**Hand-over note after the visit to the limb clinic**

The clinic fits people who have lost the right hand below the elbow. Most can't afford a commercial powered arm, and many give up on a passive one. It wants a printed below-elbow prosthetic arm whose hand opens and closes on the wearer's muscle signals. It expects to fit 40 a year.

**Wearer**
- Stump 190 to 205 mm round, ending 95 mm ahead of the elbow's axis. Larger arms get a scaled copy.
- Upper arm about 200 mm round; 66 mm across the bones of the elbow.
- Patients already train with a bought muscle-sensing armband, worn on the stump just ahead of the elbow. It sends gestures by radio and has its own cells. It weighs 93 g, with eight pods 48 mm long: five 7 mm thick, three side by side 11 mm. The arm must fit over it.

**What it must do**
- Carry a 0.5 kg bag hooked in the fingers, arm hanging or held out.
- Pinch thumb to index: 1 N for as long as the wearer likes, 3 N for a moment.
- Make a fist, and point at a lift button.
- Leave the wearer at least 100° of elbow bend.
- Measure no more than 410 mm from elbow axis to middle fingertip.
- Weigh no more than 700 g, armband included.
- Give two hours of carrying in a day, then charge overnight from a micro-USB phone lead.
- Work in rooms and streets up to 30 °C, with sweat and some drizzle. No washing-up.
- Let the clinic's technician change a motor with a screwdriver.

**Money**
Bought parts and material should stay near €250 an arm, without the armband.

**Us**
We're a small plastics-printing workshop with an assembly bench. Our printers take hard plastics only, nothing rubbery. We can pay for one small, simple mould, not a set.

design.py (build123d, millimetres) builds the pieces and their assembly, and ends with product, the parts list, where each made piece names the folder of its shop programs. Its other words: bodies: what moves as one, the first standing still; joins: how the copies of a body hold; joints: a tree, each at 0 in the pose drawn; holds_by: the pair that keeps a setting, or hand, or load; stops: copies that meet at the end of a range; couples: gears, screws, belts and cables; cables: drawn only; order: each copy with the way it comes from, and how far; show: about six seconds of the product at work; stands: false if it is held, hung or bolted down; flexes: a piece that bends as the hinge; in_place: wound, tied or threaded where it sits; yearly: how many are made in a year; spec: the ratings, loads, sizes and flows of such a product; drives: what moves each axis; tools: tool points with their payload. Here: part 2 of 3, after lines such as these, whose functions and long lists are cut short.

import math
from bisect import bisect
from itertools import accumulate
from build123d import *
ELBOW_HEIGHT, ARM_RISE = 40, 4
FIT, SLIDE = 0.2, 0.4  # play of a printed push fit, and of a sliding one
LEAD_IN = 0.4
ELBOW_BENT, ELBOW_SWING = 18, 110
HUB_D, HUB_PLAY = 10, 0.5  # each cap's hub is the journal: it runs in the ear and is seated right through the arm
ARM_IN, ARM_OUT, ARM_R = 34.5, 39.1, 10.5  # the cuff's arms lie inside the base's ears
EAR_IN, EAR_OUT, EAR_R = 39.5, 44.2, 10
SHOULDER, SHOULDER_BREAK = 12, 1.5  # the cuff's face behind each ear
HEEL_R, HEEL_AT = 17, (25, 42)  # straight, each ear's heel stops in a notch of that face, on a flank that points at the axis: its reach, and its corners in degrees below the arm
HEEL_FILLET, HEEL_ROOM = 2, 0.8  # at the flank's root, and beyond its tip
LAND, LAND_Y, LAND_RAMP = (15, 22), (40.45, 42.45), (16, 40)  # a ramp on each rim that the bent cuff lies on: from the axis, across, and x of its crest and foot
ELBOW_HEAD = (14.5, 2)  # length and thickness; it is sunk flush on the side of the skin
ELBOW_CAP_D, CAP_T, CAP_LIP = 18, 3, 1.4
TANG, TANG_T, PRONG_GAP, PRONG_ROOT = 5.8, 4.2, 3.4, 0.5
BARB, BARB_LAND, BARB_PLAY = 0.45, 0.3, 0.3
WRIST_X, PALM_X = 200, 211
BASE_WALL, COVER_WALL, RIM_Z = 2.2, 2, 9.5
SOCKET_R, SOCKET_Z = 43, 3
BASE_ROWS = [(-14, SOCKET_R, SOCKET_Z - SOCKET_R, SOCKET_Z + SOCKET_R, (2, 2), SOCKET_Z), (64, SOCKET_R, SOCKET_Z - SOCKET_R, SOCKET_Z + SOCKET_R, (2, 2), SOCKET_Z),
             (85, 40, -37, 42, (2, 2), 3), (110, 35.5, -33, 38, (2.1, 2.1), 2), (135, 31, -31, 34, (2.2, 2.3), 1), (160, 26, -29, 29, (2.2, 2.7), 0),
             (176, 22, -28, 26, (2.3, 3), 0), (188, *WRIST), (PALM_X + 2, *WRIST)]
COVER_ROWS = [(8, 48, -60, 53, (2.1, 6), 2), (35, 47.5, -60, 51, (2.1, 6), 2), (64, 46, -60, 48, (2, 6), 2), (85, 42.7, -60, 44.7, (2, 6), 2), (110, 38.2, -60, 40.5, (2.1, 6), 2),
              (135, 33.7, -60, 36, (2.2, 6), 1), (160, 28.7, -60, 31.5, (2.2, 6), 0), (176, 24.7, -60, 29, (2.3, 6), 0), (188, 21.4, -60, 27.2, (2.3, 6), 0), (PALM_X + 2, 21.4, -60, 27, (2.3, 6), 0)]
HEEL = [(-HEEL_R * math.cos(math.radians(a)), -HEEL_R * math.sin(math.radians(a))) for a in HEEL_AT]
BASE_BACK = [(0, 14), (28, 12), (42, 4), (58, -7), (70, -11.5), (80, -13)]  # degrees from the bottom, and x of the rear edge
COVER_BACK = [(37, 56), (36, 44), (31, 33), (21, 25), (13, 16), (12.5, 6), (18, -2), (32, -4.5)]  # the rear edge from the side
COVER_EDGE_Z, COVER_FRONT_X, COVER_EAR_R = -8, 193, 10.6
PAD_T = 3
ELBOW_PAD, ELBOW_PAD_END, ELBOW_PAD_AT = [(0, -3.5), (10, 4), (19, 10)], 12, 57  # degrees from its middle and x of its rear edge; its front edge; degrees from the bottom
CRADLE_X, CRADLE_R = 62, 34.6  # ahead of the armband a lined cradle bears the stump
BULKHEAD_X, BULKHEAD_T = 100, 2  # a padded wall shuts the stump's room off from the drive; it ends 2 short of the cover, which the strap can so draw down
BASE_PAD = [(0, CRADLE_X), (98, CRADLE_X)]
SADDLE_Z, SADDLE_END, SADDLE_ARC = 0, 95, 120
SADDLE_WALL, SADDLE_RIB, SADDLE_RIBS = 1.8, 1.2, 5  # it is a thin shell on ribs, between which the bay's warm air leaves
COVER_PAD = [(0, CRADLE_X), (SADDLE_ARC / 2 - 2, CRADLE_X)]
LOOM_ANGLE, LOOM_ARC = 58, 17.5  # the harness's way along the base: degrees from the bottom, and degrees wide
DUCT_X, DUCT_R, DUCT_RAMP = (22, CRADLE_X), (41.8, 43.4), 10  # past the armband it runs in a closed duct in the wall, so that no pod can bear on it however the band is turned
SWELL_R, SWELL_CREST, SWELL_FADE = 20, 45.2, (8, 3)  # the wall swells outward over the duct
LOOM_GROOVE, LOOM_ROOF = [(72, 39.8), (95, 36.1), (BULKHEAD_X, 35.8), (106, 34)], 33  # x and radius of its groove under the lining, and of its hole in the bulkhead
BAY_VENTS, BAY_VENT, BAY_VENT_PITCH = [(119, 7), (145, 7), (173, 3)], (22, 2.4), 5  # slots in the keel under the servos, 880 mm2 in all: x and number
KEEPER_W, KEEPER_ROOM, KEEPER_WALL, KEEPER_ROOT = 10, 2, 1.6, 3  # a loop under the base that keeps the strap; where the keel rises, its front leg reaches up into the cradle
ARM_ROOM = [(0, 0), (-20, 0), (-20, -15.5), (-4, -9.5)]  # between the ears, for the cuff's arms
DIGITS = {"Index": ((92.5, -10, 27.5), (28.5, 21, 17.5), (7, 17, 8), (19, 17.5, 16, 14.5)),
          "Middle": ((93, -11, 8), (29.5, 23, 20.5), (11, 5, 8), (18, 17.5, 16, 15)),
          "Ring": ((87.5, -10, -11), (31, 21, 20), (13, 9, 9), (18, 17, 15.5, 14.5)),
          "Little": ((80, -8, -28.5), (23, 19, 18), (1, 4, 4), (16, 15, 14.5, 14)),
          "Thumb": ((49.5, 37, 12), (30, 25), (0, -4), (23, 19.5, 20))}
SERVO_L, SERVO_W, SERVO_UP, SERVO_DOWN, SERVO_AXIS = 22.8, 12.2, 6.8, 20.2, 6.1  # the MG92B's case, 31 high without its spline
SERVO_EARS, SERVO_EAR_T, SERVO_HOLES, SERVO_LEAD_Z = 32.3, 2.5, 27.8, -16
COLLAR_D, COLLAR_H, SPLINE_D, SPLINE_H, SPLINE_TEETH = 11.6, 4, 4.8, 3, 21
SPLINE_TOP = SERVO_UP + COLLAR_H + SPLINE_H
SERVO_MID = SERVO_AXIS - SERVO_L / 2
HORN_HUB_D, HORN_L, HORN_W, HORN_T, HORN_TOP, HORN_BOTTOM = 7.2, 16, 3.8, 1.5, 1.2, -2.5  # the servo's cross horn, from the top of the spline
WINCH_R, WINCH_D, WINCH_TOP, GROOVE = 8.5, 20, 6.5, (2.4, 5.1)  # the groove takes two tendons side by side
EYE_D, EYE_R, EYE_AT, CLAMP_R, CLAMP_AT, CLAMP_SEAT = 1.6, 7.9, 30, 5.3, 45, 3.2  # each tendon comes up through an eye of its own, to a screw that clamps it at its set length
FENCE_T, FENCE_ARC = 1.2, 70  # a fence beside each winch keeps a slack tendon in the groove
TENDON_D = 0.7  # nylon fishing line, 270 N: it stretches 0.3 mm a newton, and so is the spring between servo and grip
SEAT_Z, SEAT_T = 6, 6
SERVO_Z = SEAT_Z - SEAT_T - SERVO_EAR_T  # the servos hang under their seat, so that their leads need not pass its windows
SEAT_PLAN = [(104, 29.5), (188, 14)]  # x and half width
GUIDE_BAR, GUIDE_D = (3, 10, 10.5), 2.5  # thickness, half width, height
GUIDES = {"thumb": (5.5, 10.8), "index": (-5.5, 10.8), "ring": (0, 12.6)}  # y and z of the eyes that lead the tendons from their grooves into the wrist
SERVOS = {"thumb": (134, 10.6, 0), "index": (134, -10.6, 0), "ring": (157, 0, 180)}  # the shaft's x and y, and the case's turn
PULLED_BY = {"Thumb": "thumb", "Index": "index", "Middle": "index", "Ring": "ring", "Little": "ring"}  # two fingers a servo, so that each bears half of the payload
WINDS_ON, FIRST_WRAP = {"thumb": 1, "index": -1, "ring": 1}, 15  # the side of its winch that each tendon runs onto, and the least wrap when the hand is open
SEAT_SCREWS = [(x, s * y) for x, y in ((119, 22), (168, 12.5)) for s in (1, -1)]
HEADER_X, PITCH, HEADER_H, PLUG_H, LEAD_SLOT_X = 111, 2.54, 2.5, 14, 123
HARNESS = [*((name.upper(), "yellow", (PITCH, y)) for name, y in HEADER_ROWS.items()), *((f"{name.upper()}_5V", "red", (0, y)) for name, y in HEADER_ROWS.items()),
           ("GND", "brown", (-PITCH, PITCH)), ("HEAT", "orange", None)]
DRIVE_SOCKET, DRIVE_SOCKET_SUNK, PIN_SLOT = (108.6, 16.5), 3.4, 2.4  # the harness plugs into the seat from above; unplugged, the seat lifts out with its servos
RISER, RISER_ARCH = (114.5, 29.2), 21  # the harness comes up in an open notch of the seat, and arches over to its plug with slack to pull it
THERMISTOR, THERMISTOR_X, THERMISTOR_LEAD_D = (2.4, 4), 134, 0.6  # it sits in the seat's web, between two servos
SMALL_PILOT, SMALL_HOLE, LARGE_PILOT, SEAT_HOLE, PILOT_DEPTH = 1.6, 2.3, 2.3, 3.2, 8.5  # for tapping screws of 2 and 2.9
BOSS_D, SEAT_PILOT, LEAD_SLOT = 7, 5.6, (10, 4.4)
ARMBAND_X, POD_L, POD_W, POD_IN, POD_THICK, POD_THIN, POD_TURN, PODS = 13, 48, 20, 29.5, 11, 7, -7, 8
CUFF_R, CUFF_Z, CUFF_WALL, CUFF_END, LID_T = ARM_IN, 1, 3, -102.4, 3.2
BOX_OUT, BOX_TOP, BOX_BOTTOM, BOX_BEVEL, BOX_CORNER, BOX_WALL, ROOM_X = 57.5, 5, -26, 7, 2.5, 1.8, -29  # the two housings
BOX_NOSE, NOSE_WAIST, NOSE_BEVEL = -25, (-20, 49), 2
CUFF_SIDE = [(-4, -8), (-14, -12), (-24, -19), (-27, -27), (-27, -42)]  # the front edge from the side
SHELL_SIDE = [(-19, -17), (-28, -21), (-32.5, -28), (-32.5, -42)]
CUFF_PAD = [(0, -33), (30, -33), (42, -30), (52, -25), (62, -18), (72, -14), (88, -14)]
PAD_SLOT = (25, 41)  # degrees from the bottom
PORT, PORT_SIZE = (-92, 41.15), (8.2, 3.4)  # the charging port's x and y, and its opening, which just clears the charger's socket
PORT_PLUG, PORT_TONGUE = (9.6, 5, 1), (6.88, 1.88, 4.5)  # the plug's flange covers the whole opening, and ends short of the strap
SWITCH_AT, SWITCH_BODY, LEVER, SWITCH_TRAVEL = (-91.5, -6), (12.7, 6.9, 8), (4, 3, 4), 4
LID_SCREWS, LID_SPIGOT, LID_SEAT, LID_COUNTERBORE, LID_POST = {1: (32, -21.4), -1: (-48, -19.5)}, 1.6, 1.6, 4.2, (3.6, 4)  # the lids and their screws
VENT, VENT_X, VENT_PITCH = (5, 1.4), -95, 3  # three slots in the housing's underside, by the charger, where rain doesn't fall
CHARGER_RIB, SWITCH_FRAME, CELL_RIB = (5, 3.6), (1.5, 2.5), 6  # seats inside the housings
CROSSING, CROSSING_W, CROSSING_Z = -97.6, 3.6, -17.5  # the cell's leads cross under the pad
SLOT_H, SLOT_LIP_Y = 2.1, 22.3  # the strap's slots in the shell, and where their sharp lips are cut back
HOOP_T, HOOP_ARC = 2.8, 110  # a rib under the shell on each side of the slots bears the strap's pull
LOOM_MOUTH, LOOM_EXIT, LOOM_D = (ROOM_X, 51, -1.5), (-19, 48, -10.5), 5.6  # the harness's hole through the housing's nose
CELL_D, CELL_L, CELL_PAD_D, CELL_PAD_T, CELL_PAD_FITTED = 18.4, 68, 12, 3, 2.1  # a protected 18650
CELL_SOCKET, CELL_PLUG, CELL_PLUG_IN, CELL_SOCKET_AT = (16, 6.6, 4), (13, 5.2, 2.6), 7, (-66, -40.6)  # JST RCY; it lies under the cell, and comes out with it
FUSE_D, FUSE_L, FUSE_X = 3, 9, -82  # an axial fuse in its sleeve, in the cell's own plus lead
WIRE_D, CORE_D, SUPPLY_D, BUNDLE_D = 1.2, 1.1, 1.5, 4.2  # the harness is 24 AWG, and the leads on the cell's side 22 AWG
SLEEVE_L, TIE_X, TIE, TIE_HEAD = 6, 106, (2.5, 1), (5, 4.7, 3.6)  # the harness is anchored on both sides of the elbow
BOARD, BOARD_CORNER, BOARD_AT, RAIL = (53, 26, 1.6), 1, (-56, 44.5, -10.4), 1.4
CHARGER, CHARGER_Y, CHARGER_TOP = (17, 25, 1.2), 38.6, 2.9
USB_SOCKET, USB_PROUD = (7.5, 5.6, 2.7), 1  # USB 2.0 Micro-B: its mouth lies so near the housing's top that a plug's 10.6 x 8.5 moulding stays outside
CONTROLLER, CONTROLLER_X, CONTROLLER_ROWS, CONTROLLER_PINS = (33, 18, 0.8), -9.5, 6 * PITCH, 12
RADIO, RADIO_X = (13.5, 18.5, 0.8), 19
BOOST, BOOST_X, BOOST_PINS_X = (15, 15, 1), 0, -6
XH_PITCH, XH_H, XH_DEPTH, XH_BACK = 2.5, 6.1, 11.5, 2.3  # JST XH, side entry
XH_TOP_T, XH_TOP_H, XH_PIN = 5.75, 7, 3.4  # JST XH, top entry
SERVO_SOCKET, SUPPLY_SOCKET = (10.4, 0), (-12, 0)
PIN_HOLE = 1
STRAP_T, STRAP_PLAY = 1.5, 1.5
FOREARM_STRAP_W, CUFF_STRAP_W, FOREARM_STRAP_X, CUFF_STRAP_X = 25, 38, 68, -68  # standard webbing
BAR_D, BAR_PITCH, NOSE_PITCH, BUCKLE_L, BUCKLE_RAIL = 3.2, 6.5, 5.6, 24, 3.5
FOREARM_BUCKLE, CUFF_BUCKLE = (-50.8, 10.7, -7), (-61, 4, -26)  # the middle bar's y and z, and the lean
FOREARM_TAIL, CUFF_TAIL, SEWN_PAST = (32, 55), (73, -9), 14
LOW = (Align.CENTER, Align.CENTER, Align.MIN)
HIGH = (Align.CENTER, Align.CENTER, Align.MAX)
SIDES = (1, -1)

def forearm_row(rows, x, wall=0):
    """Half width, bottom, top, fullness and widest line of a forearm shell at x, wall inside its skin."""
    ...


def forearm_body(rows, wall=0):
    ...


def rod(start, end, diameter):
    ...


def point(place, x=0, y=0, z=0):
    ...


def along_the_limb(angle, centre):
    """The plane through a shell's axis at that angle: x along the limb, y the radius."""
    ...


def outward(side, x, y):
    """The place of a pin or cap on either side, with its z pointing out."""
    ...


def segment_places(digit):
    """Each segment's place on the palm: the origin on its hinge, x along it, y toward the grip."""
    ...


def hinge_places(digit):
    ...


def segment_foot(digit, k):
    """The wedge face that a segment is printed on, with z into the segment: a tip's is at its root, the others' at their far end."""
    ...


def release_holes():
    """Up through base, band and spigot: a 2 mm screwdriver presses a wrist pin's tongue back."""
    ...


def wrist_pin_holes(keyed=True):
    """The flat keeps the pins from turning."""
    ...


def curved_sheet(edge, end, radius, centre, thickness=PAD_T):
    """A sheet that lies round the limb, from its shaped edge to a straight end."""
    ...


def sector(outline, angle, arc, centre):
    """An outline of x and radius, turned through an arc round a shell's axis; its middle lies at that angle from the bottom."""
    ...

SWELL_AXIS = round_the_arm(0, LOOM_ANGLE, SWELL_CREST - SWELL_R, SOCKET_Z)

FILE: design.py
def make_forearm_base():
    skin = forearm_body(BASE_ROWS)
    with BuildPart() as bosses:
        with Locations(*[(x, y, SEAT_Z - SEAT_T) for x, y in SEAT_SCREWS]):
            Cylinder(BOSS_D / 2, 30, align=HIGH)
            Cone(SEAT_PILOT / 2, SEAT_PILOT / 2 - 0.8, 0.8, align=LOW)  # centres the servo seat
    with BuildPart() as cradle:
        with Locations(Pos(CRADLE_X, 0, SOCKET_Z) * Rot(0, 90, 0)):
            Cylinder(SOCKET_R + 2, BULKHEAD_X + BULKHEAD_T - CRADLE_X, align=LOW)
            Cylinder(CRADLE_R, BULKHEAD_X - CRADLE_X, align=LOW, mode=Mode.SUBTRACT)
    with BuildPart() as base:
        add(skin)
        (mouth, end), (fade, fall) = DUCT_X, SWELL_FADE
        with BuildSketch(along_the_limb(LOOM_ANGLE, SOCKET_Z).shift_origin(SWELL_AXIS)):
            Polygon((mouth, 0), (mouth, -SWELL_R), (end + PAD_T, -SWELL_R), (end + PAD_T + fade, fall - SWELL_R), (end + PAD_T + fade, 0), align=None)
        revolve(axis=Axis(SWELL_AXIS, (1, 0, 0)))
        add(forearm_body(BASE_ROWS, BASE_WALL) - bosses.part - cradle.part, mode=Mode.SUBTRACT)
        add(curved_sheet(BASE_BACK, -2 * SHOULDER, SOCKET_R + BASE_WALL, SOCKET_Z, 3 * BASE_WALL), mode=Mode.SUBTRACT)  # clears the point of the elbow
        heel_root = Vector(HEEL[0]) * EAR_R / HEEL_R
        for side in SIDES:
            with BuildSketch(Plane.XZ.offset(side * EAR_IN)) as ear:
                Circle(EAR_R)
                Polygon((0, 0), *HEEL, (0, -EAR_R), align=None)
                fillet(ear.vertices().sort_by_distance(heel_root)[0], HEEL_FILLET)
            extrude(amount=side * (EAR_OUT - EAR_IN))
        with BuildSketch(Plane.XZ) as profile:
            Polygon(*HEEL, (HEEL[1][0], -SOCKET_R), (PALM_X - FIT, -SOCKET_R), (PALM_X - FIT, RIM_Z), (0, RIM_Z), (0, 0), align=None)
            Circle(EAR_R - 0.3)
            fillet(profile.vertices().sort_by_distance(heel_root)[0], HEEL_FILLET)
        extrude(amount=60, both=True, mode=Mode.INTERSECT)
        with Locations(Pos(BULKHEAD_X, 0, SOCKET_Z) * Rot(0, 90, 0)):
            Cylinder(CRADLE_R, BULKHEAD_T, align=LOW)
        land = [point(Rot(0, ELBOW_SWING, 0), -along, 0, BOX_TOP) for along in LAND]
        for side in SIDES:
            with BuildSketch(Plane.XZ.offset(side * LAND_Y[0])):
                Polygon((LAND_RAMP[1], RIM_Z - FIT), (LAND_RAMP[0], land[1].Z), *[(spot.X, spot.Z) for spot in land[::-1]], (land[0].X, RIM_Z - FIT), align=None)
            extrude(amount=side * (LAND_Y[1] - LAND_Y[0]))
        with BuildSketch(Plane.XZ):  # room for the cuff's arms
            Circle(ARM_R + 1)
            Polygon(*ARM_ROOM, align=None)
        extrude(amount=EAR_IN, both=True, mode=Mode.SUBTRACT)
        with Locations(Rot(90, 0, 0)):
            Cylinder((HUB_D + HUB_PLAY) / 2, 120, mode=Mode.SUBTRACT)
        add(wrist_pin_holes(), mode=Mode.SUBTRACT)
        add(release_holes(), mode=Mode.SUBTRACT)
        with Locations(*[(x, y, SEAT_Z) for x, y in SEAT_SCREWS]):
            Cylinder(LARGE_PILOT / 2, SEAT_T + PILOT_DEPTH, align=HIGH, mode=Mode.SUBTRACT)
        duct = [(end + 1, DUCT_R[1]), (mouth - DUCT_RAMP, DUCT_R[1]), (mouth - 1, DUCT_R[0]), (end + 2, DUCT_R[0]), (end + 2, LOOM_ROOF)]
        add(sector([*duct, (LOOM_GROOVE[-1][0], LOOM_ROOF), *LOOM_GROOVE[::-1]], LOOM_ANGLE, LOOM_ARC, SOCKET_Z), mode=Mode.SUBTRACT)  # the harness's hole in the bulkhead is sealed with silicone
        with BuildSketch(Plane.XY.offset(SERVO_Z + SERVO_LEAD_Z)):
            for x, count in BAY_VENTS:
                with Locations((x, 0)), GridLocations(0, BAY_VENT_PITCH, 1, count):
                    SlotOverall(*BAY_VENT)
        extrude(amount=-SOCKET_R, mode=Mode.SUBTRACT)
        with Locations((FOREARM_STRAP_X, 0, SOCKET_Z - SOCKET_R + 1)):
            length = FOREARM_STRAP_W + STRAP_PLAY + 4 * KEEPER_WALL
            Box(length, KEEPER_W, 1 + KEEPER_ROOM + KEEPER_WALL, align=HIGH)
            Box(length / 2, KEEPER_W, KEEPER_ROOT, align=(Align.MIN, Align.CENTER, Align.MIN))
        with Locations((FOREARM_STRAP_X, 0, SOCKET_Z - SOCKET_R + 0.4)):
            Box(FOREARM_STRAP_W + STRAP_PLAY, KEEPER_W, 0.4 + KEEPER_ROOM, align=HIGH, mode=Mode.SUBTRACT)
    return base.part


def make_forearm_cover():
    shell = CRADLE_R + SADDLE_WALL
    with BuildPart() as saddle:
        add(sector([(CRADLE_X, CRADLE_R), (SADDLE_END, CRADLE_R), (SADDLE_END, shell), (CRADLE_X, shell)], 180, SADDLE_ARC, SADDLE_Z))
        with BuildSketch(Plane.YZ.offset(CRADLE_X)):
            with Locations((0, SADDLE_Z)), PolarLocations(shell - 1, SADDLE_RIBS, 95 - SADDLE_ARC / 2, SADDLE_ARC - 10, endpoint=True):
                Rectangle(20, SADDLE_RIB, align=(Align.MIN, Align.CENTER))
        extrude(amount=SADDLE_END - CRADLE_X)
    with BuildPart() as cover:
        add(forearm_body(COVER_ROWS))
        add(forearm_body(COVER_ROWS, COVER_WALL) - saddle.part, mode=Mode.SUBTRACT)
        with BuildSketch(Plane.XZ) as side:
            with BuildLine():
                Spline(*COVER_BACK, tangents=[(0, -1), (1, 0)])
                Polyline(COVER_BACK[-1], (WRIST_X, COVER_EDGE_Z), (WRIST_X, COVER_EAR_R - 0.2), (COVER_FRONT_X, COVER_EAR_R + 1), (COVER_FRONT_X, COVER_BACK[0][1]), COVER_BACK[0])
            make_face()
            fillet(side.vertices().sort_by_distance((COVER_FRONT_X, COVER_EAR_R))[0], 5)
            with Locations((WRIST_X, 0)):
                Circle(COVER_EAR_R)
        extrude(amount=60, both=True, mode=Mode.INTERSECT)
        add(wrist_pin_holes(keyed=False), mode=Mode.SUBTRACT)
    return cover.part


def pad_window(x0, x1, angles, radius, centre):
    return sector([(x0, radius - PAD_T - 1), (x1, radius - PAD_T - 1), (x1, radius + 1), (x0, radius + 1)], sum(angles) / 2, angles[1] - angles[0], centre)


BASE_PAD_R, ELBOW_PAD_R = CRADLE_R - 0.02, SOCKET_R - BASE_WALL - 0.05
CUFF_PAD_R, CUFF_PAD_END = CUFF_R - 0.02, -101
CUFF_PAD_WINDOWS = [(CUFF_STRAP_X - CUFF_STRAP_W / 2 - 1, CUFF_STRAP_X + CUFF_STRAP_W / 2 + 1, angles) for angles in (PAD_SLOT, (-PAD_SLOT[1], -PAD_SLOT[0]))]


def make_base_pad():
    with BuildPart() as foam:
        add(curved_sheet(BASE_PAD, BULKHEAD_X - PAD_T, BASE_PAD_R, SOCKET_Z))
    return foam.part


def make_cover_pad():
    """About the saddle's axis."""
    with BuildPart() as foam:
        add(curved_sheet(COVER_PAD, SADDLE_END, BASE_PAD_R, 0))
    return foam.part


def make_end_pad():
    with BuildPart() as foam:
        Cylinder(CRADLE_R - FIT, PAD_T, align=LOW)
    return foam.part


def make_elbow_pad():
    """About the limb's axis."""
    with BuildPart() as foam:
        add(curved_sheet(ELBOW_PAD, ELBOW_PAD_END, ELBOW_PAD_R, 0))
    return foam.part


def make_armband():
    """Myo armband: eight pods on an elastic frame, three steel electrodes under each."""
    with BuildPart() as band:
        for k in range(PODS):
            thick, turn = POD_THICK if k in (0, 1, PODS - 1) else POD_THIN, Rot(-360 / PODS * k, 0, 0)
            with BuildPart() as pod:
                with BuildSketch(Plane.XY.offset(POD_IN)):
                    RectangleRounded(POD_L, POD_W, 2)
                extrude(amount=thick - 0.5)
                chamfer(pod.edges().group_by(Axis.Z)[0], 1.5)
                with BuildSketch(Plane.XY.offset(POD_IN + thick - 0.5)):
                    RectangleRounded(POD_L - 3, POD_W - 2.4, 1.2)
                extrude(amount=0.5)
                for x, length in ((-12, 12), (0, 5), (12, 12)):
                    with Locations((x, 0, POD_IN)):
                        Box(length, 10, 1)
                if k == 0:
                    with Locations((-POD_L / 2, 0, POD_IN + thick / 2)):
                        Box(10, 7.5, 2.6, mode=Mode.SUBTRACT)  # its own charging port
            with BuildPart() as elastic:
                with BuildSketch(Plane.XY.offset(POD_IN + 2.5)):
                    Polygon((24, -5.5), (24, -2.9), (7, 0), (24, 2.9), (24, 5.5), (21, 4), (4, 1), (4, -1), (21, -4), align=None)
                    mirror(about=Plane.YZ)
                extrude(amount=4)
            add(turn * pod.part)
            add(turn * Rot(180 / PODS, 0, 0) * elastic.part)
    return band.part


# ---------------------------------------------------------------- Servo drive

SERVO_SCREWS = [(SERVO_MID + side * SERVO_HOLES / 2, 0) for side in SIDES]


def servo_place(name):
    x, y, turn = SERVOS[name]
    return Pos(x, y, SERVO_Z) * Rot(0, 0, turn)


def make_servo_seat():
    thick, half, high = GUIDE_BAR
    with BuildPart() as seat:
        with BuildSketch(Plane.XY.offset(SEAT_Z)) as plan:
            Polygon(*[(x, -y) for x, y in SEAT_PLAN], *SEAT_PLAN[::-1], align=None)
            fillet(plan.vertices(), 3)
            for x, y, turn in SERVOS.values():
                with Locations(Pos(x, y) * Rot(0, 0, turn)):
                    with Locations((SERVO_MID, 0)):
                        Rectangle(SERVO_L + 0.5, SERVO_W + 0.5, mode=Mode.SUBTRACT)
                    with Locations(*SERVO_SCREWS):
                        Circle(SMALL_PILOT / 2, mode=Mode.SUBTRACT)
            with Locations((LEAD_SLOT_X, 0)):
                SlotOverall(*LEAD_SLOT, mode=Mode.SUBTRACT)
            with Locations((HEADER_X, 0)):
                Rectangle(2 * PITCH + 1.4, 2 * PITCH + 1.4, mode=Mode.SUBTRACT)
            with Locations(DRIVE_SOCKET):
                SlotOverall(len(HARNESS) * XH_PITCH, PIN_SLOT, rotation=90, mode=Mode.SUBTRACT)
            with Locations(RISER):
                Circle(LOOM_D / 2, mode=Mode.SUBTRACT)
        extrude(amount=-SEAT_T)
        chamfer([edge for wire in seat.faces().sort_by(Axis.Z)[0].inner_wires() if wire.length > 2 * (SERVO_L + SERVO_W) for edge in wire.edges()], LEAD_IN)
        with Locations(*[Pos(x, y, SEAT_Z - SEAT_T) * Rot(180, 0, 0) for x, y in SEAT_SCREWS]):
            CounterSinkHole(SEAT_HOLE / 2, (SEAT_PILOT + FIT) / 2, counter_sink_angle=90)
        with Locations((HEADER_X, 0, SEAT_Z)):
            Box(3 * PITCH + FIT, 3 * PITCH + FIT, HEADER_H + 0.1, align=HIGH, mode=Mode.SUBTRACT)
        with Locations((DRIVE_SOCKET[0], DRIVE_SOCKET[1] - (xh_width(len(HARNESS)) + FIT) / 2, SEAT_Z)):
            Box(XH_TOP_T + FIT, SEAT_PLAN[0][1], DRIVE_SOCKET_SUNK, align=(Align.CENTER, Align.MIN, Align.MAX), mode=Mode.SUBTRACT)
        with Locations((THERMISTOR_X, 0, SEAT_Z - SEAT_T)):
            Cylinder((THERMISTOR[0] + FIT) / 2, THERMISTOR[1], align=LOW, mode=Mode.SUBTRACT)
        with BuildSketch(Plane.XY.offset(SEAT_Z)):
            for name, (x, y, _) in SERVOS.items():
                with Locations(Pos(x, y) * Rot(0, 0, 90 * WINDS_ON[name] - 90)):
                    SlotArc(CenterArc((0, 0), WINCH_D / 2 + SLIDE + FENCE_T / 2, 90 - FENCE_ARC / 2, FENCE_ARC, mode=Mode.PRIVATE), FENCE_T)
        extrude(amount=SERVO_Z + SPLINE_TOP + WINCH_TOP - SEAT_Z)
        with BuildSketch(Plane.YZ.offset(SEAT_PLAN[1][0])) as bar:
            with Locations((0, SEAT_Z)):
                Rectangle(2 * half, high, align=(Align.CENTER, Align.MIN))
            fillet(bar.vertices().group_by(Axis.Y)[-1], 3)
            with Locations(*GUIDES.values()):
                Circle(GUIDE_D / 2, mode=Mode.SUBTRACT)
        extrude(amount=-thick)
        fillet([edge for edge in seat.edges(Select.LAST).filter_by(GeomType.CIRCLE) if abs(edge.radius - GUIDE_D / 2) < 0.01], 0.8)
    return seat.part


def make_servo_case():
    with BuildPart() as case:
        with BuildSketch(Plane.XY.offset(-SERVO_DOWN)):
            with Locations((SERVO_MID, 0)):
                RectangleRounded(SERVO_L, SERVO_W, 0.6)
        extrude(amount=SERVO_DOWN + SERVO_UP)
        with BuildSketch():
            with Locations((SERVO_MID, 0)):
                RectangleRounded(SERVO_EARS, SERVO_W, 1)
            with Locations(*SERVO_SCREWS):
                Circle(1.05, mode=Mode.SUBTRACT)
        extrude(amount=SERVO_EAR_T)
        with BuildSketch(Plane.XY.offset(SERVO_UP)):
            Circle(COLLAR_D / 2)
            with Locations((-6.6, 0)):
                Circle(2.8)
        extrude(amount=COLLAR_H)
        with Locations((0, 0, SERVO_UP + COLLAR_H)):
            Hole(SPLINE_D / 2 + 0.05, 4)
        with Locations((SERVO_AXIS, 0, SERVO_LEAD_Z)):
            Box(3, 3.9, 1.7, mode=Mode.SUBTRACT)  # the lead comes out here
    return case.part


def make_servo_output():
    with BuildPart() as output:
        with Locations((0, 0, SPLINE_TOP)):
            Cylinder(SPLINE_D / 2, SPLINE_H + 4, align=HIGH)
            with PolarLocations(SPLINE_D / 2, SPLINE_TEETH):
                Box(0.5, 0.3, SPLINE_H - 0.4, align=HIGH, mode=Mode.SUBTRACT)
            Hole(1, 4.5)
    return output.part


def horn_outline(grow=0):
    with BuildSketch() as outline:
        Circle((HORN_HUB_D + grow) / 2)
        for turn in (0, 90):
            SlotOverall(HORN_L + grow, HORN_W + grow, rotation=turn)
    return outline.sketch


def make_servo_horn():
    """From the top of the spline."""
    with BuildPart() as horn:
        with BuildSketch(Plane.XY.offset(HORN_TOP)):
            add(horn_outline())
        extrude(amount=-HORN_T)
        Cylinder(HORN_HUB_D / 2, -HORN_BOTTOM, align=HIGH)
        Cylinder(SPLINE_D / 2 + 0.03, -HORN_BOTTOM, align=HIGH, mode=Mode.SUBTRACT)
        with PolarLocations(SPLINE_D / 2, SPLINE_TEETH):
            Box(0.4, 0.26, -HORN_BOTTOM, align=HIGH)
        Hole(SMALL_HOLE / 2)
    return horn.part


def make_winch():
    """From the top of the spline. The horn's arms drive it by a pocket; the groove's lower flank slopes, to be printed without support."""
    barrel, rim, bottom = WINCH_R - TENDON_D / 2, WINCH_D / 2, HORN_TOP - HORN_T
    with BuildPart() as winch:
        with BuildSketch(Plane.XZ):
            Polygon((SMALL_HOLE / 2, bottom), (rim, bottom), (rim, GROOVE[0] - rim + barrel), (barrel, GROOVE[0]), (barrel, GROOVE[1]), (rim, GROOVE[1]),
                    (rim, WINCH_TOP - LEAD_IN), (rim - LEAD_IN, WINCH_TOP), (SMALL_HOLE / 2, WINCH_TOP), align=None)
        revolve(axis=Axis.Z)
        with BuildSketch(Plane.XY.offset(bottom)):
            add(horn_outline(FIT))
        extrude(amount=HORN_T, mode=Mode.SUBTRACT)
        with Locations((0, 0, GROOVE[0] + FIT)), PolarLocations(EYE_R, 2, -EYE_AT, 4 * EYE_AT):
            Cylinder(EYE_D / 2, WINCH_TOP, align=LOW, mode=Mode.SUBTRACT)
        with Locations((0, 0, WINCH_TOP)), PolarLocations(CLAMP_R, 2, -CLAMP_AT, 4 * CLAMP_AT):
            CounterSinkHole(SMALL_PILOT / 2, CLAMP_SEAT / 2, counter_sink_angle=120)  # the tendon takes a turn round the screw, and its head nips it in this seat
    return winch.part


def make_servo_header():
    with BuildPart() as header:
        Box(3 * PITCH, 3 * PITCH, HEADER_H, align=HIGH)
        with Locations((0, 0, 6)), GridLocations(PITCH, PITCH, 3, 3):
            Box(0.64, 0.64, 6 + HEADER_H + 3, align=HIGH)
        with Locations((-PITCH, 0, -HEADER_H - 2.2)):
            Box(0.8, 2 * PITCH + 0.8, 0.8, align=HIGH)  # the ground pins are bridged
    return header.part


def make_thermistor():
    with BuildPart() as bead:
        Cylinder(THERMISTOR[0] / 2, THERMISTOR[1], align=LOW)
        fillet(bead.edges().sort_by(Axis.Z)[-1], 0.6)
    return bead.part


def make_servo_plug():
    with BuildPart() as plug:
        Box(3 * PITCH, PITCH - 0.1, PLUG_H, align=LOW)
        chamfer(plug.edges().filter_by(Axis.Z).group_by(Axis.Y)[0], 0.6)  # its key
        with GridLocations(PITCH, PITCH, 3, 1):
            Box(0.6, 0.6, 7, align=LOW, mode=Mode.SUBTRACT)
    return plug.part


# ---------------------------------------------------------------- Cuff

ROOM_IN, ROOM_OUT, ROOM_TOP, ROOM_BOTTOM = ARM_IN + BOX_WALL, BOX_OUT - BOX_WALL, BOX_TOP - BOX_WALL, BOX_BOTTOM + BOX_WALL
CELL_Y, CELL_Z = -(ROOM_IN + ROOM_OUT) / 2, ROOM_TOP - CELL_D / 2 - SLIDE
CELL_END = ROOM_X - CELL_PAD_FITTED - CELL_L


def housing_outline(side, wall=0, web=10):
    """A housing across the cuff, as y and z; with a wall, the room inside it."""
    inner, outer, top, bottom, bevel = ARM_IN + wall, BOX_OUT - wall, BOX_TOP - wall, BOX_BOTTOM + wall, BOX_BEVEL - 0.6 * wall
    with BuildSketch() as outline:
        Polygon(*[(side * y, z) for y, z in ((inner, bottom), (outer - bevel, bottom), (outer, bottom + bevel), (outer, top), (inner, top))][::side], align=None)
        if not wall:
            fillet(outline.vertices().filter_by(lambda v: v.Y > bottom or abs(v.X) > inner), BOX_CORNER)
            foot = Vector(side * (inner - web), CUFF_Z - math.sqrt(CUFF_R ** 2 - (inner - web) ** 2))
            with BuildLine():  # the web to the shell
                Polyline(foot, (foot.X, bottom), (side * inner, bottom), (side * inner, CUFF_Z))
                RadiusArc((side * inner, CUFF_Z), foot, side * CUFF_R)
            make_face()
    return outline.sketch


def board_rails(grow=0):
    """The ribs that guide the main board, as y and z."""
    with BuildSketch() as rails:
        for z in (ROOM_TOP, ROOM_BOTTOM):
            with Locations((BOARD_AT[1] + BOARD[2] / 2, z)):
                Rectangle(BOARD[2] + 2 * (RAIL + grow), 2 * (RAIL + 0.5 + grow))
    return rails.sketch


def through_the_nose(share):
    return Vector(LOOM_MOUTH) + (Vector(LOOM_EXIT) - Vector(LOOM_MOUTH)) * share

def make_cuff():
    with BuildPart() as cuff:
        with BuildSketch(Plane.YZ):
            with Locations((0, CUFF_Z)):
                Circle(CUFF_R + CUFF_WALL)
                Circle(CUFF_R, mode=Mode.SUBTRACT)
            with Locations((0, -10)):
                Rectangle(100, 60, align=(Align.CENTER, Align.MIN), mode=Mode.SUBTRACT)
            for side in SIDES:
                add(housing_outline(side))
        extrude(amount=CUFF_END)
        skin, crest, slot = CUFF_R + CUFF_WALL, CUFF_R + CUFF_WALL + HOOP_T, CUFF_STRAP_W + STRAP_PLAY + SLOT_H
        with BuildSketch(along_the_limb(-HOOP_ARC / 2, CUFF_Z)):
            rear, front = CUFF_STRAP_X - slot / 2, CUFF_STRAP_X + slot / 2
            Polygon((CUFF_END, skin - 1), (rear, skin - 1), (rear, crest), (CUFF_END, crest), align=None)
            Polygon((front - 1, skin - 1), (BOX_NOSE, skin - 1), (BOX_NOSE, crest), (front + HOOP_T, crest), align=None)
        revolve(axis=Axis((0, 0, CUFF_Z), (1, 0, 0)), revolution_arc=HOOP_ARC)
        with BuildSketch(Plane.XZ):
            with BuildLine():
                Spline(*CUFF_SIDE)
                Polyline(CUFF_SIDE[-1], (10, CUFF_SIDE[-1][1]), (10, BOX_TOP + 1), (CUFF_SIDE[0][0], BOX_TOP + 1), CUFF_SIDE[0])
            make_face()
        extrude(amount=BOX_OUT + 1, both=True, mode=Mode.SUBTRACT)
        with BuildSketch(Plane.XZ):  # the shell stays clear of the point of the elbow
            with BuildLine():
                Spline(*SHELL_SIDE)
                Polyline(SHELL_SIDE[-1], (0, SHELL_SIDE[-1][1]), (0, SHELL_SIDE[0][1]), SHELL_SIDE[0])
            make_face()
        extrude(amount=ARM_IN - 1, both=True, mode=Mode.SUBTRACT)
        for side in SIDES:
            with BuildSketch():  # each housing's nose runs out into its arm
                with BuildLine():
                    nose = ThreePointArc((BOX_NOSE, side * (BOX_OUT + 1)), (NOSE_WAIST[0], side * NOSE_WAIST[1]), (-SHOULDER, side * (EAR_OUT - 1)))
                    Polyline((-SHOULDER, side * (EAR_OUT - 1)), (-SHOULDER, side * ARM_OUT), (0, side * ARM_OUT), (0, side * (BOX_OUT + 1)), (BOX_NOSE, side * (BOX_OUT + 1)))
                make_face()
            extrude(amount=40, both=True, mode=Mode.SUBTRACT)
            brow = Pos(0, 0, BOX_TOP) * nose.edge()
            with BuildSketch(Plane(brow @ 0, x_dir=(0, 0, 1), z_dir=brow % 0)):
                RegularPolygon(NOSE_BEVEL, 4)
            sweep(path=brow, mode=Mode.SUBTRACT)
            with BuildSketch(Plane.XZ.offset(-side * ARM_OUT)):  # the notch that the heel stops in
                Circle(HEEL_R + HEEL_ROOM)
                Polygon((0, 0), (2 * HEEL[0][0], 2 * HEEL[0][1]), (0, -2 * HEEL_R), align=None, mode=Mode.INTERSECT)
            extrude(amount=side * (ARM_OUT - BOX_OUT), mode=Mode.SUBTRACT)
            with Locations(outward(side, 0, ARM_IN)):
                Cylinder(ARM_R, ARM_OUT - ARM_IN, align=LOW)
            with BuildSketch(Plane.YZ.offset(ROOM_X)):
                add(housing_outline(side, BOX_WALL))
                if side > 0:
                    add(board_rails(), mode=Mode.SUBTRACT)
                    with Locations((BOARD_AT[1] + BOARD[2] / 2, BOARD_AT[2])):
                        Rectangle(BOARD[2] + SLIDE, BOARD[1] + SLIDE)
                else:
                    with Locations((LID_SCREWS[side][0], CELL_Z - CELL_D / 2 - 0.1)):
                        Rectangle(CELL_RIB, 12, align=(Align.CENTER, Align.MAX), mode=Mode.SUBTRACT)  # the cell lies on this rib, and the lid's screw goes into it
            extrude(amount=CUFF_END - ROOM_X, mode=Mode.SUBTRACT)
            with Locations(Pos(CUFF_END, *LID_SCREWS[side]) * Rot(0, 90, 0)):
                Cylinder(SMALL_PILOT / 2, PILOT_DEPTH, align=LOW, mode=Mode.SUBTRACT)
        Box(2 * SHOULDER, 2 * ARM_IN, 30, mode=Mode.SUBTRACT)  # the arms are flat beside the elbow's bones
        Box(TANG_T + FIT, 2 * (ARM_IN + ELBOW_HEAD[1]), ELBOW_HEAD[0] + FIT, mode=Mode.SUBTRACT)  # the pins' heads are sunk, and make pins and caps turn with the cuff
        Cylinder((HUB_D + FIT) / 2, 2 * EAR_OUT, rotation=(90, 0, 0), mode=Mode.SUBTRACT)
        with Locations(*[Pos(-SHOULDER, side * (ARM_OUT + 5), BOX_TOP) * Rot(0, 45, 0) for side in SIDES]):
            Box(SHOULDER_BREAK * math.sqrt(2), 10, SHOULDER_BREAK * math.sqrt(2), mode=Mode.SUBTRACT)  # so that the corner stays clear of the base's rim
        front = PORT[0] + CHARGER[0] / 2
        with Locations((front + 1.5, ROOM_IN, ROOM_BOTTOM)):  # the charger's slot: along the floor, and at its upper front corner
            Box(front + 1.5 - CUFF_END - LID_SPIGOT - FIT, *CHARGER_RIB, align=(Align.MAX, Align.MIN, Align.MIN))
        with Locations((front + 1.5, ROOM_IN, ROOM_TOP)):
            Box(3.5, *CHARGER_RIB, align=(Align.MAX, Align.MIN, Align.MAX))
        with Locations((front + 0.1, CHARGER_Y + CHARGER[2] / 2, CHARGER_TOP + SLIDE - 0.1)):
            Box(front - CUFF_END + 1, CHARGER[2] + SLIDE, CHARGER[1] + SLIDE, align=(Align.MAX, Align.CENTER, Align.MAX), mode=Mode.SUBTRACT)
        with BuildSketch(Plane.XY.offset(ROOM_TOP)):
            with Locations(PORT):
                RectangleRounded(*PORT_SIZE, 0.5)  # over the charger's micro-USB socket
        extrude(amount=BOX_WALL, mode=Mode.SUBTRACT)
        with Locations((CUFF_END, CHARGER_Y + CHARGER[2] + USB_SOCKET[2] / 2, ROOM_TOP)):  # the socket's way in, under the top wall
            Box(PORT[0] - CUFF_END, USB_SOCKET[2] + SLIDE, CHARGER_TOP + USB_PROUD + FIT - ROOM_TOP, align=(Align.MIN, Align.CENTER, Align.MIN), mode=Mode.SUBTRACT)
        with BuildSketch(Plane.XZ.offset(-ROOM_OUT)):  # a frame for the switch, and its lever's slot
            with Locations(SWITCH_AT):
                Rectangle(SWITCH_BODY[0] + 2 * SWITCH_FRAME[0], SWITCH_BODY[1] + 2 * SWITCH_FRAME[0])
                Rectangle(SWITCH_BODY[0] + SLIDE, SWITCH_BODY[1] + SLIDE, mode=Mode.SUBTRACT)
        extrude(amount=SWITCH_FRAME[1])
        with Locations((SWITCH_AT[0], BOX_OUT, SWITCH_AT[1])):
            Box(LEVER[0] + SWITCH_TRAVEL + 1, 2 * BOX_WALL, LEVER[1] + 1, mode=Mode.SUBTRACT)
        add(rod(through_the_nose(-0.2), through_the_nose(1.7), LOOM_D), mode=Mode.SUBTRACT)
        with BuildSketch(Plane.YZ.offset(CROSSING)):  # a groove under the pad, with a hole into each housing
            with Locations((0, CUFF_Z)):
                Circle(CUFF_R + SUPPLY_D + 0.1)
            with Locations((0, CROSSING_Z)):
                Rectangle(100, 60, align=(Align.CENTER, Align.MIN), mode=Mode.SUBTRACT)
                Rectangle(2 * ROOM_IN + 1, 3)
        extrude(amount=CROSSING_W / 2, both=True, mode=Mode.SUBTRACT)
        with BuildSketch(Plane.XZ):  # the strap runs straight through the shell, in slots with round ends
            with Locations((CUFF_STRAP_X, BOX_BOTTOM - SLOT_H / 2)):
                SlotOverall(CUFF_STRAP_W + STRAP_PLAY + 1, SLOT_H)
        extrude(amount=ARM_IN, both=True, mode=Mode.SUBTRACT)
        with Locations((CUFF_STRAP_X, 0, BOX_BOTTOM)):
            Box(CUFF_STRAP_W, 2 * SLOT_LIP_Y, SLOT_H, align=LOW, mode=Mode.SUBTRACT)
            with Locations(*[(0, side * (SLOT_LIP_Y + SLOT_H), 0) for side in SIDES]):
                Box(CUFF_STRAP_W, 2 * SLOT_H, 2 * SLOT_H, align=HIGH, mode=Mode.SUBTRACT)
        with BuildSketch(Plane((VENT_X, BOX_OUT - BOX_BEVEL / 2, BOX_BOTTOM + BOX_BEVEL / 2), x_dir=(1, 0, 0), z_dir=(0, 1, -1))):
            with GridLocations(VENT_PITCH, 0, 3, 1):
                SlotOverall(*VENT, rotation=90)
        extrude(amount=BOX_WALL + FIT, both=True, mode=Mode.SUBTRACT)
    return cuff.part


def lid(side):
    """From the cuff's rear face: a plate, a spigot, and posts that hold the cell, or the main board and the back of the switch."""
    posts = [(ROOM_OUT - SWITCH_BODY[2] - FIT - LID_POST[0] / 2, SWITCH_AT[1] + z * (LID_POST[1] + SUPPLY_D + 1) / 2) for z in SIDES] if side > 0 else [(CELL_Y + y * 3, CELL_Z) for y in SIDES]
    with BuildPart() as piece:
        with BuildSketch(Plane.YZ):
            add(housing_outline(side, web=7))
        extrude(amount=-LID_T)
        chamfer(piece.edges().group_by(Axis.X)[0], LID_T / 2)
        fillet(piece.edges().filter_by(Plane.YZ).filter_by_position(Axis.X, -LID_T * 0.6, -LID_T * 0.4), 2.4)
        with Locations(Pos(-LID_T, *LID_SCREWS[side]) * Rot(0, -90, 0)):
            CounterBoreHole(SMALL_HOLE / 2, LID_COUNTERBORE / 2, LID_T - LID_SEAT)
        with BuildSketch(Plane.YZ):
            add(housing_outline(side, BOX_WALL + FIT))
            if side > 0:
                add(board_rails(FIT), mode=Mode.SUBTRACT)
            else:
                with Locations((LID_SCREWS[side][0], CELL_Z - CELL_D / 2 + 0.1)):
                    Rectangle(CELL_RIB + 2 * FIT, 12, align=(Align.CENTER, Align.MAX), mode=Mode.SUBTRACT)
        extrude(amount=LID_SPIGOT)
        chamfer(piece.edges().group_by(Axis.X)[-1], LEAD_IN)
        with BuildSketch(Plane.YZ.offset(LID_SPIGOT)):
            with Locations(*posts):
                RectangleRounded(*LID_POST, 0.5)
        extrude(amount=(BOARD_AT[0] - BOARD[0] / 2 - FIT if side > 0 else CELL_END) - CUFF_END - LID_SPIGOT)
    return piece.part


def make_board_lid():
    return lid(1)


def make_cell_lid():
    return lid(-1)


def make_cuff_pad():
    with BuildPart() as foam:
        add(curved_sheet(CUFF_PAD, CUFF_PAD_END, CUFF_PAD_R, CUFF_Z))
        for window in CUFF_PAD_WINDOWS:
            add(pad_window(*window, CUFF_R, CUFF_Z), mode=Mode.SUBTRACT)
    return foam.part


def make_elbow_pin():
    """From the underside of its head: flat, with two barbed prongs that snap into the cap. Pinched in the cap's opening, they let go."""
    cap = EAR_OUT + SLIDE - ARM_IN - ELBOW_HEAD[1]
    barb, end, point_x = cap + CAP_LIP + BARB_PLAY, cap + CAP_T, (TANG + FIT) / 2 + BARB
    with BuildPart() as pin:
        with BuildSketch(Plane.XZ):
            Rectangle(*ELBOW_HEAD, align=(Align.CENTER, Align.MAX))
            Polygon((0, 0), (TANG / 2, 0), (TANG / 2, barb), (point_x, barb), (point_x, barb + BARB_LAND), (TANG / 2 - 0.3, end), (0, end), align=None)
            mirror(about=Plane.YZ)
            with Locations((0, end)):
                SlotOverall(2 * (end - PRONG_ROOT), PRONG_GAP, rotation=90, mode=Mode.SUBTRACT)
        extrude(amount=TANG_T / 2, both=True)
        chamfer(pin.edges().group_by(Axis.Z)[0], LEAD_IN)
    return pin.part


def make_elbow_cap():
    """From the underside of its flange."""
    hub = EAR_OUT + SLIDE - ARM_IN
    with BuildPart() as cap:
        with BuildSketch(Plane.XZ) as profile:
            Polygon((0, -hub), (HUB_D / 2, -hub), (HUB_D / 2, 0), (ELBOW_CAP_D / 2, 0), (ELBOW_CAP_D / 2, CAP_T - 1), (ELBOW_CAP_D / 2 - 1, CAP_T), (0, CAP_T), align=None)
            fillet(profile.vertices().sort_by_distance((ELBOW_CAP_D / 2, CAP_T - 1))[0], 2)
        revolve(axis=Axis.Z)
        chamfer(cap.edges().group_by(Axis.Z)[0], LEAD_IN)
        Box(TANG + FIT, TANG_T + FIT, 2 * hub, mode=Mode.SUBTRACT)
        with Locations((0, 0, -hub)):
            Box(ELBOW_HEAD[0], TANG_T + FIT, ELBOW_HEAD[1], align=LOW, mode=Mode.SUBTRACT)  # the pin's head lies across the hub's end
        chamfer(cap.edges().filter_by(Axis.Y).group_by(Axis.Z)[0], LEAD_IN)
        with Locations((0, 0, CAP_LIP)):
            Box(TANG + 2 * (FIT + BARB), TANG_T + FIT, CAP_T, align=LOW, mode=Mode.SUBTRACT)
    return cap.part


# ---------------------------------------------------------------- Electronics

def row_of(count, pitch):
    return [(k - (count - 1) / 2) * pitch for k in range(count)]


CONTROLLER_HOLES = [(CONTROLLER_X + x, side * CONTROLLER_ROWS / 2) for side in SIDES for x in row_of(CONTROLLER_PINS, PITCH)]
BOOST_HOLES = [(BOOST_X + BOOST_PINS_X, y) for y in row_of(4, PITCH)]
SERVO_SOCKET_HOLES = [(SERVO_SOCKET[0], SERVO_SOCKET[1] + y) for y in row_of(len(HARNESS), XH_PITCH)]
SUPPLY_SOCKET_HOLES = [(SUPPLY_SOCKET[0], SUPPLY_SOCKET[1] + y) for y in row_of(2, XH_PITCH)]


def make_main_board():
    with BuildPart() as board:
        with BuildSketch():
            RectangleRounded(BOARD[0], BOARD[1], BOARD_CORNER)
            with Locations(*CONTROLLER_HOLES, *BOOST_HOLES, *SERVO_SOCKET_HOLES, *SUPPLY_SOCKET_HOLES):
                Circle(PIN_HOLE / 2, mode=Mode.SUBTRACT)
        extrude(amount=BOARD[2])
    return board.part


def module_pins(count, turn=0):
    """A strip of header pins that stands on z = 0 and passes through the board below."""
    with BuildPart() as strip:
        with Locations(Rot(0, 0, turn)):
            Box(count * PITCH, PITCH, HEADER_H, align=LOW)
            with GridLocations(PITCH, PITCH, count, 1), Locations((0, 0, -2.6)):
                Box(0.64, 0.64, 7, align=LOW)
    return strip.part


def make_controller():
    with BuildPart() as module:
        with Locations((0, 0, HEADER_H)):
            Box(*CONTROLLER, align=LOW)
            with Locations(*[(CONTROLLER[0] / 2 - PITCH / 2, y) for y in row_of(6, PITCH)]):
                Hole(PIN_HOLE / 2)  # for the serial lead that programs it, with the board drawn out on its service loop
        with Locations(*[(0, side * CONTROLLER_ROWS / 2, 0) for side in SIDES]):
            add(module_pins(CONTROLLER_PINS))
        with Locations((0, 0, HEADER_H + CONTROLLER[2])):
            Box(7, 7, 1.1, rotation=(0, 0, 45), align=LOW)  # ATmega328P
            with Locations((-11, 0)):
                Box(3.5, 6, 1.8, align=LOW)  # reset button
            with Locations((10, 0)):
                Box(3, 9, 1.4, align=LOW)  # regulator and capacitors
    return module.part


def make_radio():
    with BuildPart() as module:
        Box(*RADIO, align=LOW)
        with Locations((0, 2, RADIO[2])):
            Box(6, 6, 0.9, align=LOW)  # CC2541
            with Locations((0, 5.2)):
                Box(3.2, 2.5, 0.8, align=LOW)  # crystal
    return module.part


def make_step_up():
    with BuildPart() as module:
        with Locations((0, 0, HEADER_H)):
            Box(*BOOST, align=LOW)
        with Locations((BOOST_PINS_X, 0, 0)):
            add(module_pins(4, 90))
        with Locations((2.5, 2.5, HEADER_H + BOOST[2])):
            Box(6, 6, 2, align=LOW)  # coil
            with Locations((0, -6.5)):
                Box(3, 3, 0.9, align=LOW)
    return module.part


def make_charger():
    """From the middle of its underside: the micro-USB socket looks along +y."""
    with BuildPart() as module:
        Box(*CHARGER, align=LOW)
        with Locations((0, CHARGER[1] / 2 + USB_PROUD, CHARGER[2])):
            Box(*USB_SOCKET, align=(Align.CENTER, Align.MAX, Align.MIN))
        with Locations((0, CHARGER[1] / 2 + USB_PROUD, CHARGER[2] + 0.4)):
            Box(6.9, 4, 1.9, align=(Align.CENTER, Align.MAX, Align.MIN), mode=Mode.SUBTRACT)
        with Locations((2, 3, CHARGER[2])):
            Box(5, 4, 1.5, align=LOW)  # TP4056
    return module.part


def make_port_plug():
    """From the housing's top: its tongue sits in the charger's socket."""
    with BuildPart() as plug:
        Box(*PORT_PLUG, align=LOW)
        Box(*PORT_TONGUE, align=HIGH)
    return plug.part


def xh_width(ways):
    return (ways + 1) * XH_PITCH - 0.1


def xh_socket(ways):
    """JST XH, side entry: the origin between its pins, the mouth toward +x."""
    with BuildPart() as socket:
        with Locations((-XH_BACK, 0, 0)):
            Box(XH_DEPTH, xh_width(ways), XH_H, align=(Align.MIN, Align.CENTER, Align.MIN))
        with Locations((XH_DEPTH - XH_BACK, 0, 0.9)):
            add(xh_body(ways, 0.04), mode=Mode.SUBTRACT)
        with Locations(*[(0, y, 0) for y in row_of(ways, XH_PITCH)]):
            Box(0.64, 0.64, 3, align=HIGH)
    return socket.part


def xh_body(ways, grow=0):
    with BuildPart() as plug:
        with Locations((-5.5, 0, -grow / 2)):
            Box(7.5, ways * XH_PITCH + 0.7 + grow, 4.1 + grow, align=(Align.MIN, Align.CENTER, Align.MIN))
            with Locations((0, 0, 4)):
                Box(7.5, 1.5 + grow, 1.2, align=(Align.MIN, Align.CENTER, Align.MIN))  # its key
    return plug.part


def make_harness_socket():
    return xh_socket(len(HARNESS))


def make_harness_plug():
    return xh_body(len(HARNESS))


PLUGGED_FROM_ABOVE = Pos(XH_TOP_T / 2 - 0.65, 0, XH_TOP_H) * Rot(0, -90, 0)


def make_drive_socket():
    """JST XH, top entry, which grips its plug by friction: the origin under its middle."""
    with BuildPart() as socket:
        Box(XH_TOP_T, xh_width(len(HARNESS)), XH_TOP_H, align=LOW)
        with Locations(PLUGGED_FROM_ABOVE):
            add(xh_body(len(HARNESS), -0.04), mode=Mode.SUBTRACT)
        with GridLocations(0, XH_PITCH, 1, len(HARNESS)):
            Box(0.64, 0.64, XH_PIN, align=HIGH)
    return socket.part


def make_supply_socket():
    return xh_socket(2)


def make_supply_plug():
    return xh_body(2)


def make_cell_socket():
    """From the middle of its mouth, which looks along +x."""
    with BuildPart() as socket:
        Box(*CELL_SOCKET, align=(Align.MAX, Align.CENTER, Align.CENTER))
        add(rcy_body(0.1), mode=Mode.SUBTRACT)
        add(rcy_pins(0.64))
    return socket.part


def rcy_body(grow=0):
    with BuildPart() as plug:
        with Locations((-CELL_PLUG_IN, 0, 0)):
            Box(CELL_PLUG[0], CELL_PLUG[1] + grow, CELL_PLUG[2] + grow, align=(Align.MIN, Align.CENTER, Align.CENTER))
        chamfer(plug.edges().filter_by(Axis.X).group_by(Axis.Z)[-1], 0.7)  # its key
    return plug.part


def rcy_pins(size):
    with BuildPart() as pins:
        with Locations(*[(-CELL_PLUG_IN, y, 0) for y in row_of(2, XH_PITCH)]):
            Box(CELL_PLUG_IN - 1, size, size, align=(Align.MIN, Align.CENTER, Align.CENTER))
    return pins.part


def make_cell_plug():
    with BuildPart() as plug:
        add(rcy_body())
        add(rcy_pins(0.6), mode=Mode.SUBTRACT)
    return plug.part


def make_harness_sleeve():
    with BuildPart() as sleeve:
        Cylinder((LOOM_D - FIT) / 2, SLEEVE_L)
        Hole(BUNDLE_D / 2)
    return sleeve.part


def make_cable_tie():
    """Round the y axis, with its tail cut off."""
    r, (width, thick) = BUNDLE_D / 2, TIE
    with BuildPart() as tie:
        with Locations((-r - thick / 2, 0, -r - TIE_HEAD[2] / 2)):
            Box(*TIE_HEAD)
            fillet(tie.edges().filter_by(Axis.Z), 1)
            Box(2 * thick, width + 0.6, TIE_HEAD[2], mode=Mode.SUBTRACT)
            Box(thick, width, TIE_HEAD[2])
        with BuildSketch(Plane.XZ):
            Circle(r + thick)
            Rectangle(r + thick, r + thick, align=Align.MAX)
            Circle(r, mode=Mode.SUBTRACT)
            Rectangle(r, r, align=Align.MAX, mode=Mode.SUBTRACT)
        extrude(amount=width / 2, both=True)
    return tie.part


def make_switch_body():
    """From its top face."""
    with BuildPart() as body:
        Box(*SWITCH_BODY, align=HIGH)
        Box(LEVER[0] + SWITCH_TRAVEL + 0.1, LEVER[1] + 0.2, 1, align=HIGH, mode=Mode.SUBTRACT)
        with Locations(*[(x, 0, -SWITCH_BODY[2]) for x in row_of(3, 4.7)]):
            Box(1.2, 0.4, 3.2, align=HIGH)
    return body.part


def make_switch_lever():
    with BuildPart() as lever:
        with Locations((-SWITCH_TRAVEL / 2, 0, -0.95)):
            Box(LEVER[0], LEVER[1], LEVER[2] + 0.95, align=LOW)
    return lever.part


def make_cell():
    with BuildPart() as cell:
        Cylinder(CELL_D / 2, CELL_L, align=LOW)
        fillet(cell.edges().filter_by(GeomType.CIRCLE), 0.8)
        with Locations((0, 0, 65)):
            Torus(CELL_D / 2 + 0.2, 0.5, mode=Mode.SUBTRACT)  # the wrapper's waist, between the cell and its protection board
    return cell.part


def make_cell_fuse():
    with BuildPart() as fuse:
        Cylinder(FUSE_D / 2, FUSE_L)
        chamfer(fuse.edges().filter_by(GeomType.CIRCLE), 0.6)
    return fuse.part


def make_cell_pad():
    with BuildPart() as foam:
        Cylinder(CELL_PAD_D / 2, CELL_PAD_T, align=LOW)
    return foam.part


def pan_screw(diameter, length, head, head_h, pointed):
    with BuildPart() as screw:
        Cylinder(head / 2, head_h, align=LOW)
        fillet(screw.edges().sort_by(Axis.Z)[-1], head_h / 2)
        Cylinder(diameter / 2, length, align=HIGH)
        chamfer(screw.edges().sort_by(Axis.Z)[0], diameter * (0.4 if pointed else 0.1))
        with Locations((0, 0, head_h)):
            for turn in (0, 90):
                Box(0.55 * head, 0.13 * head, head_h, rotation=(0, 0, turn), mode=Mode.SUBTRACT)
    return screw.part


def make_small_screw():
    return pan_screw(2, 8, 3.8, 1.7, True)


def make_seat_screw():
    return pan_screw(2.9, 13, 5.5, 2.4, True)


def make_clamp_screw():
    return pan_screw(2, 6, 3.8, 1.7, True)


def make_winch_screw():
    return pan_screw(2, 10, 4, 1.6, False)


# ---------------------------------------------------------------- Straps

FOLD = BAR_D / 2 + STRAP_T / 2 + 0.03
LAYER = STRAP_T + 0.05


def on_buckle(buckle, along):
    """y and z of a point that lies along the buckle, upward."""
    y, z, lean = buckle
    return y - along * math.sin(math.radians(lean)), z + along * math.cos(math.radians(lean))


def strap_bends(buckle, round_the_limb, doubled, over_the_top, tail):
    """What a strap turns about, as y, z and radius (positive anticlockwise): sewn round the lower bar, round the limb, round the middle bar,
    and back under the nose, which pinches it against the taut strap. Its sewn end lies on it round the first `doubled` bends."""
    lower, middle, nose = (*on_buckle(buckle, -BAR_PITCH), -FOLD), (*on_buckle(buckle, 0), -FOLD), (*on_buckle(buckle, NOSE_PITCH), FOLD)
    runs = strap_runs([lower, *round_the_limb])

    def beside(run, along, out):
        start, _, a = run
        return start.X + along * math.cos(a) + out * math.sin(a), start.Y + along * math.sin(a) - out * math.cos(a)

    sewn = [(*beside(runs[doubled], SEWN_PAST, LAYER), 0), *((y, z, -r - LAYER) for y, z, r in round_the_limb[doubled - 1::-1]), (*beside(runs[0], 5.5, LAYER + 3), 3)]
    return [*sewn, lower, *round_the_limb, middle, nose, *over_the_top, (*tail, 0)]


def strap_runs(bends):
    """The straight runs between the bends: start, end and heading."""
    runs = []
    for (y0, z0, r0), (y1, z1, r1) in zip(bends, bends[1:]):
        a = math.atan2(z1 - z0, y1 - y0) - math.asin((r1 - r0) / math.hypot(y1 - y0, z1 - z0))
        left = Vector(-math.sin(a), math.cos(a))
        runs.append((Vector(y0, z0) - left * r0, Vector(y1, z1) - left * r1, a))
    return runs


def strap_turn(before, after, radius):
    side = math.copysign(1, radius)
    return side * ((side * (after[2] - before[2])) % math.tau)


def strap(bends, width):
    runs = strap_runs(bends)
    left = lambda a, d: Vector(-math.sin(a), math.cos(a)) * d
    with BuildPart() as webbing:
        with BuildSketch(Plane.YZ):
            with BuildLine():
                for d in (STRAP_T / 2, -STRAP_T / 2):
                    for start, end, a in runs:
                        Line(start + left(a, d), end + left(a, d))
                    for before, after, (y, z, r) in zip(runs, runs[1:], bends[1:]):
                        half_way = before[2] + strap_turn(before, after, r) / 2
                        ThreePointArc(before[1] + left(before[2], d), Vector(y, z) + left(half_way, d - r), after[0] + left(after[2], d))
                for end, a in ((runs[0][0], runs[0][2]), (runs[-1][1], runs[-1][2])):
                    Line(end + left(a, STRAP_T / 2), end - left(a, STRAP_T / 2))
            make_face()
        extrude(amount=width / 2, both=True)
    return webbing.part


def forearm_strap_bends():
    half, _, top, _, mid = forearm_row(COVER_ROWS, FOREARM_STRAP_X - FOREARM_STRAP_W / 2)
    crown = (0, top - half - 0.2, half + 0.25 + STRAP_T / 2)
    limb = [(3.7 - half, COVER_BACK[-1][1] - 3, 4 + STRAP_T / 2), (0, SOCKET_Z, SOCKET_R + 0.1 + STRAP_T / 2), (SWELL_AXIS.Y, SWELL_AXIS.Z, SWELL_R + 0.1 + STRAP_T / 2),
            (half - 3.7, COVER_BACK[-1][1], 4 + STRAP_T / 2), crown]
    return strap_bends(FOREARM_BUCKLE, limb, 1, [(*crown[:2], -crown[2] - LAYER)], FOREARM_TAIL)


def cuff_strap_bends():
    r, y, z = BOX_CORNER + 0.05 + STRAP_T / 2, BOX_OUT - BOX_CORNER, BOX_TOP - BOX_CORNER
    bevel = BOX_BEVEL + BOX_CORNER * math.tan(math.radians(22.5))
    foot, knee = (BOX_OUT - bevel, BOX_BOTTOM + BOX_CORNER), (y, BOX_BOTTOM + bevel)
    limb = [(-knee[0], knee[1], r), (-foot[0], foot[1], r), (*foot, r), (*knee, r), (y, z, r), (-y, z, r)]
    return strap_bends(CUFF_BUCKLE, limb, 2, [(-y, z, -r - LAYER), (y - 4, z - 5, -r - LAYER - 6.6)], CUFF_TAIL)


def make_forearm_strap():
    return strap(forearm_strap_bends(), FOREARM_STRAP_W)


def make_cuff_strap():
    return strap(cuff_strap_bends(), CUFF_STRAP_W)


def buckle(width):
    """A ladder lock: the origin on its middle bar, y up along the strap, z out. Lifting its nose frees the strap."""
    inside, top = width + 1, NOSE_PITCH + 2.6
    with BuildPart() as slide:
        with BuildSketch(Plane.XY.offset(-1.8)):
            with Locations((0, top - BUCKLE_L / 2)):
                RectangleRounded(inside + 2 * BUCKLE_RAIL, BUCKLE_L, 2.5)
                Rectangle(inside, BUCKLE_L - 8, mode=Mode.SUBTRACT)
        extrude(amount=4.8)
        chamfer(slide.edges().group_by(Axis.Z)[-1], 0.45)
        Box(inside, 2 * BUCKLE_L, 4, align=HIGH, mode=Mode.SUBTRACT)
        with Locations(*[Pos(0, y, 0) * Rot(0, 90, 0) for y in (-BAR_PITCH, 0, NOSE_PITCH)]):
            Cylinder(BAR_D / 2, inside + 1)
    return slide.part


def make_forearm_buckle():
    return buckle(FOREARM_STRAP_W)


def make_cuff_buckle():
    return buckle(CUFF_STRAP_W)


# ---------------------------------------------------------------- Places

ARM = Pos(0, 0, ELBOW_HEIGHT) * Rot(0, -ARM_RISE, 0)
CUFF = ARM * Rot(0, ELBOW_BENT, 0)
PALM = ARM * Pos(PALM_X, 0, 0)
SEGMENT = {digit: [PALM * place for place in segment_places(digit)] for digit in DIGITS}
FOOT = {digit: [place * segment_foot(digit, k) for k, place in enumerate(SEGMENT[digit])] for digit in DIGITS}
HINGE = {digit: [PALM * place for place in hinge_places(digit)] for digit in DIGITS}
SERVO = {name: ARM * servo_place(name) for name in SERVOS}
WINCH = {name: ARM * Pos(x, y, SERVO_Z + SPLINE_TOP) * Rot(0, 0, WINDS_ON[name] * (90 + FIRST_WRAP + EYE_AT)) for name, (x, y, _) in SERVOS.items()}
EYE = {"Thumb": -1, "Index": 1, "Middle": -1, "Ring": -1, "Little": 1}  # which of its winch's eyes and clamp screws each tendon takes
CLAMP = {digit: WINCH[PULLED_BY[digit]] * Rot(0, 0, k * CLAMP_AT) * Pos(CLAMP_R, 0, WINCH_TOP) for digit, k in EYE.items()}
BOARD_BACK = CUFF * Pos(BOARD_AT) * Rot(-90, 0, 0)
BOARD_FACE = BOARD_BACK * Pos(0, 0, BOARD[2])
UNDER = Rot(180, 0, 0)
HARNESS_SOCKET = BOARD_FACE * Pos(SERVO_SOCKET)
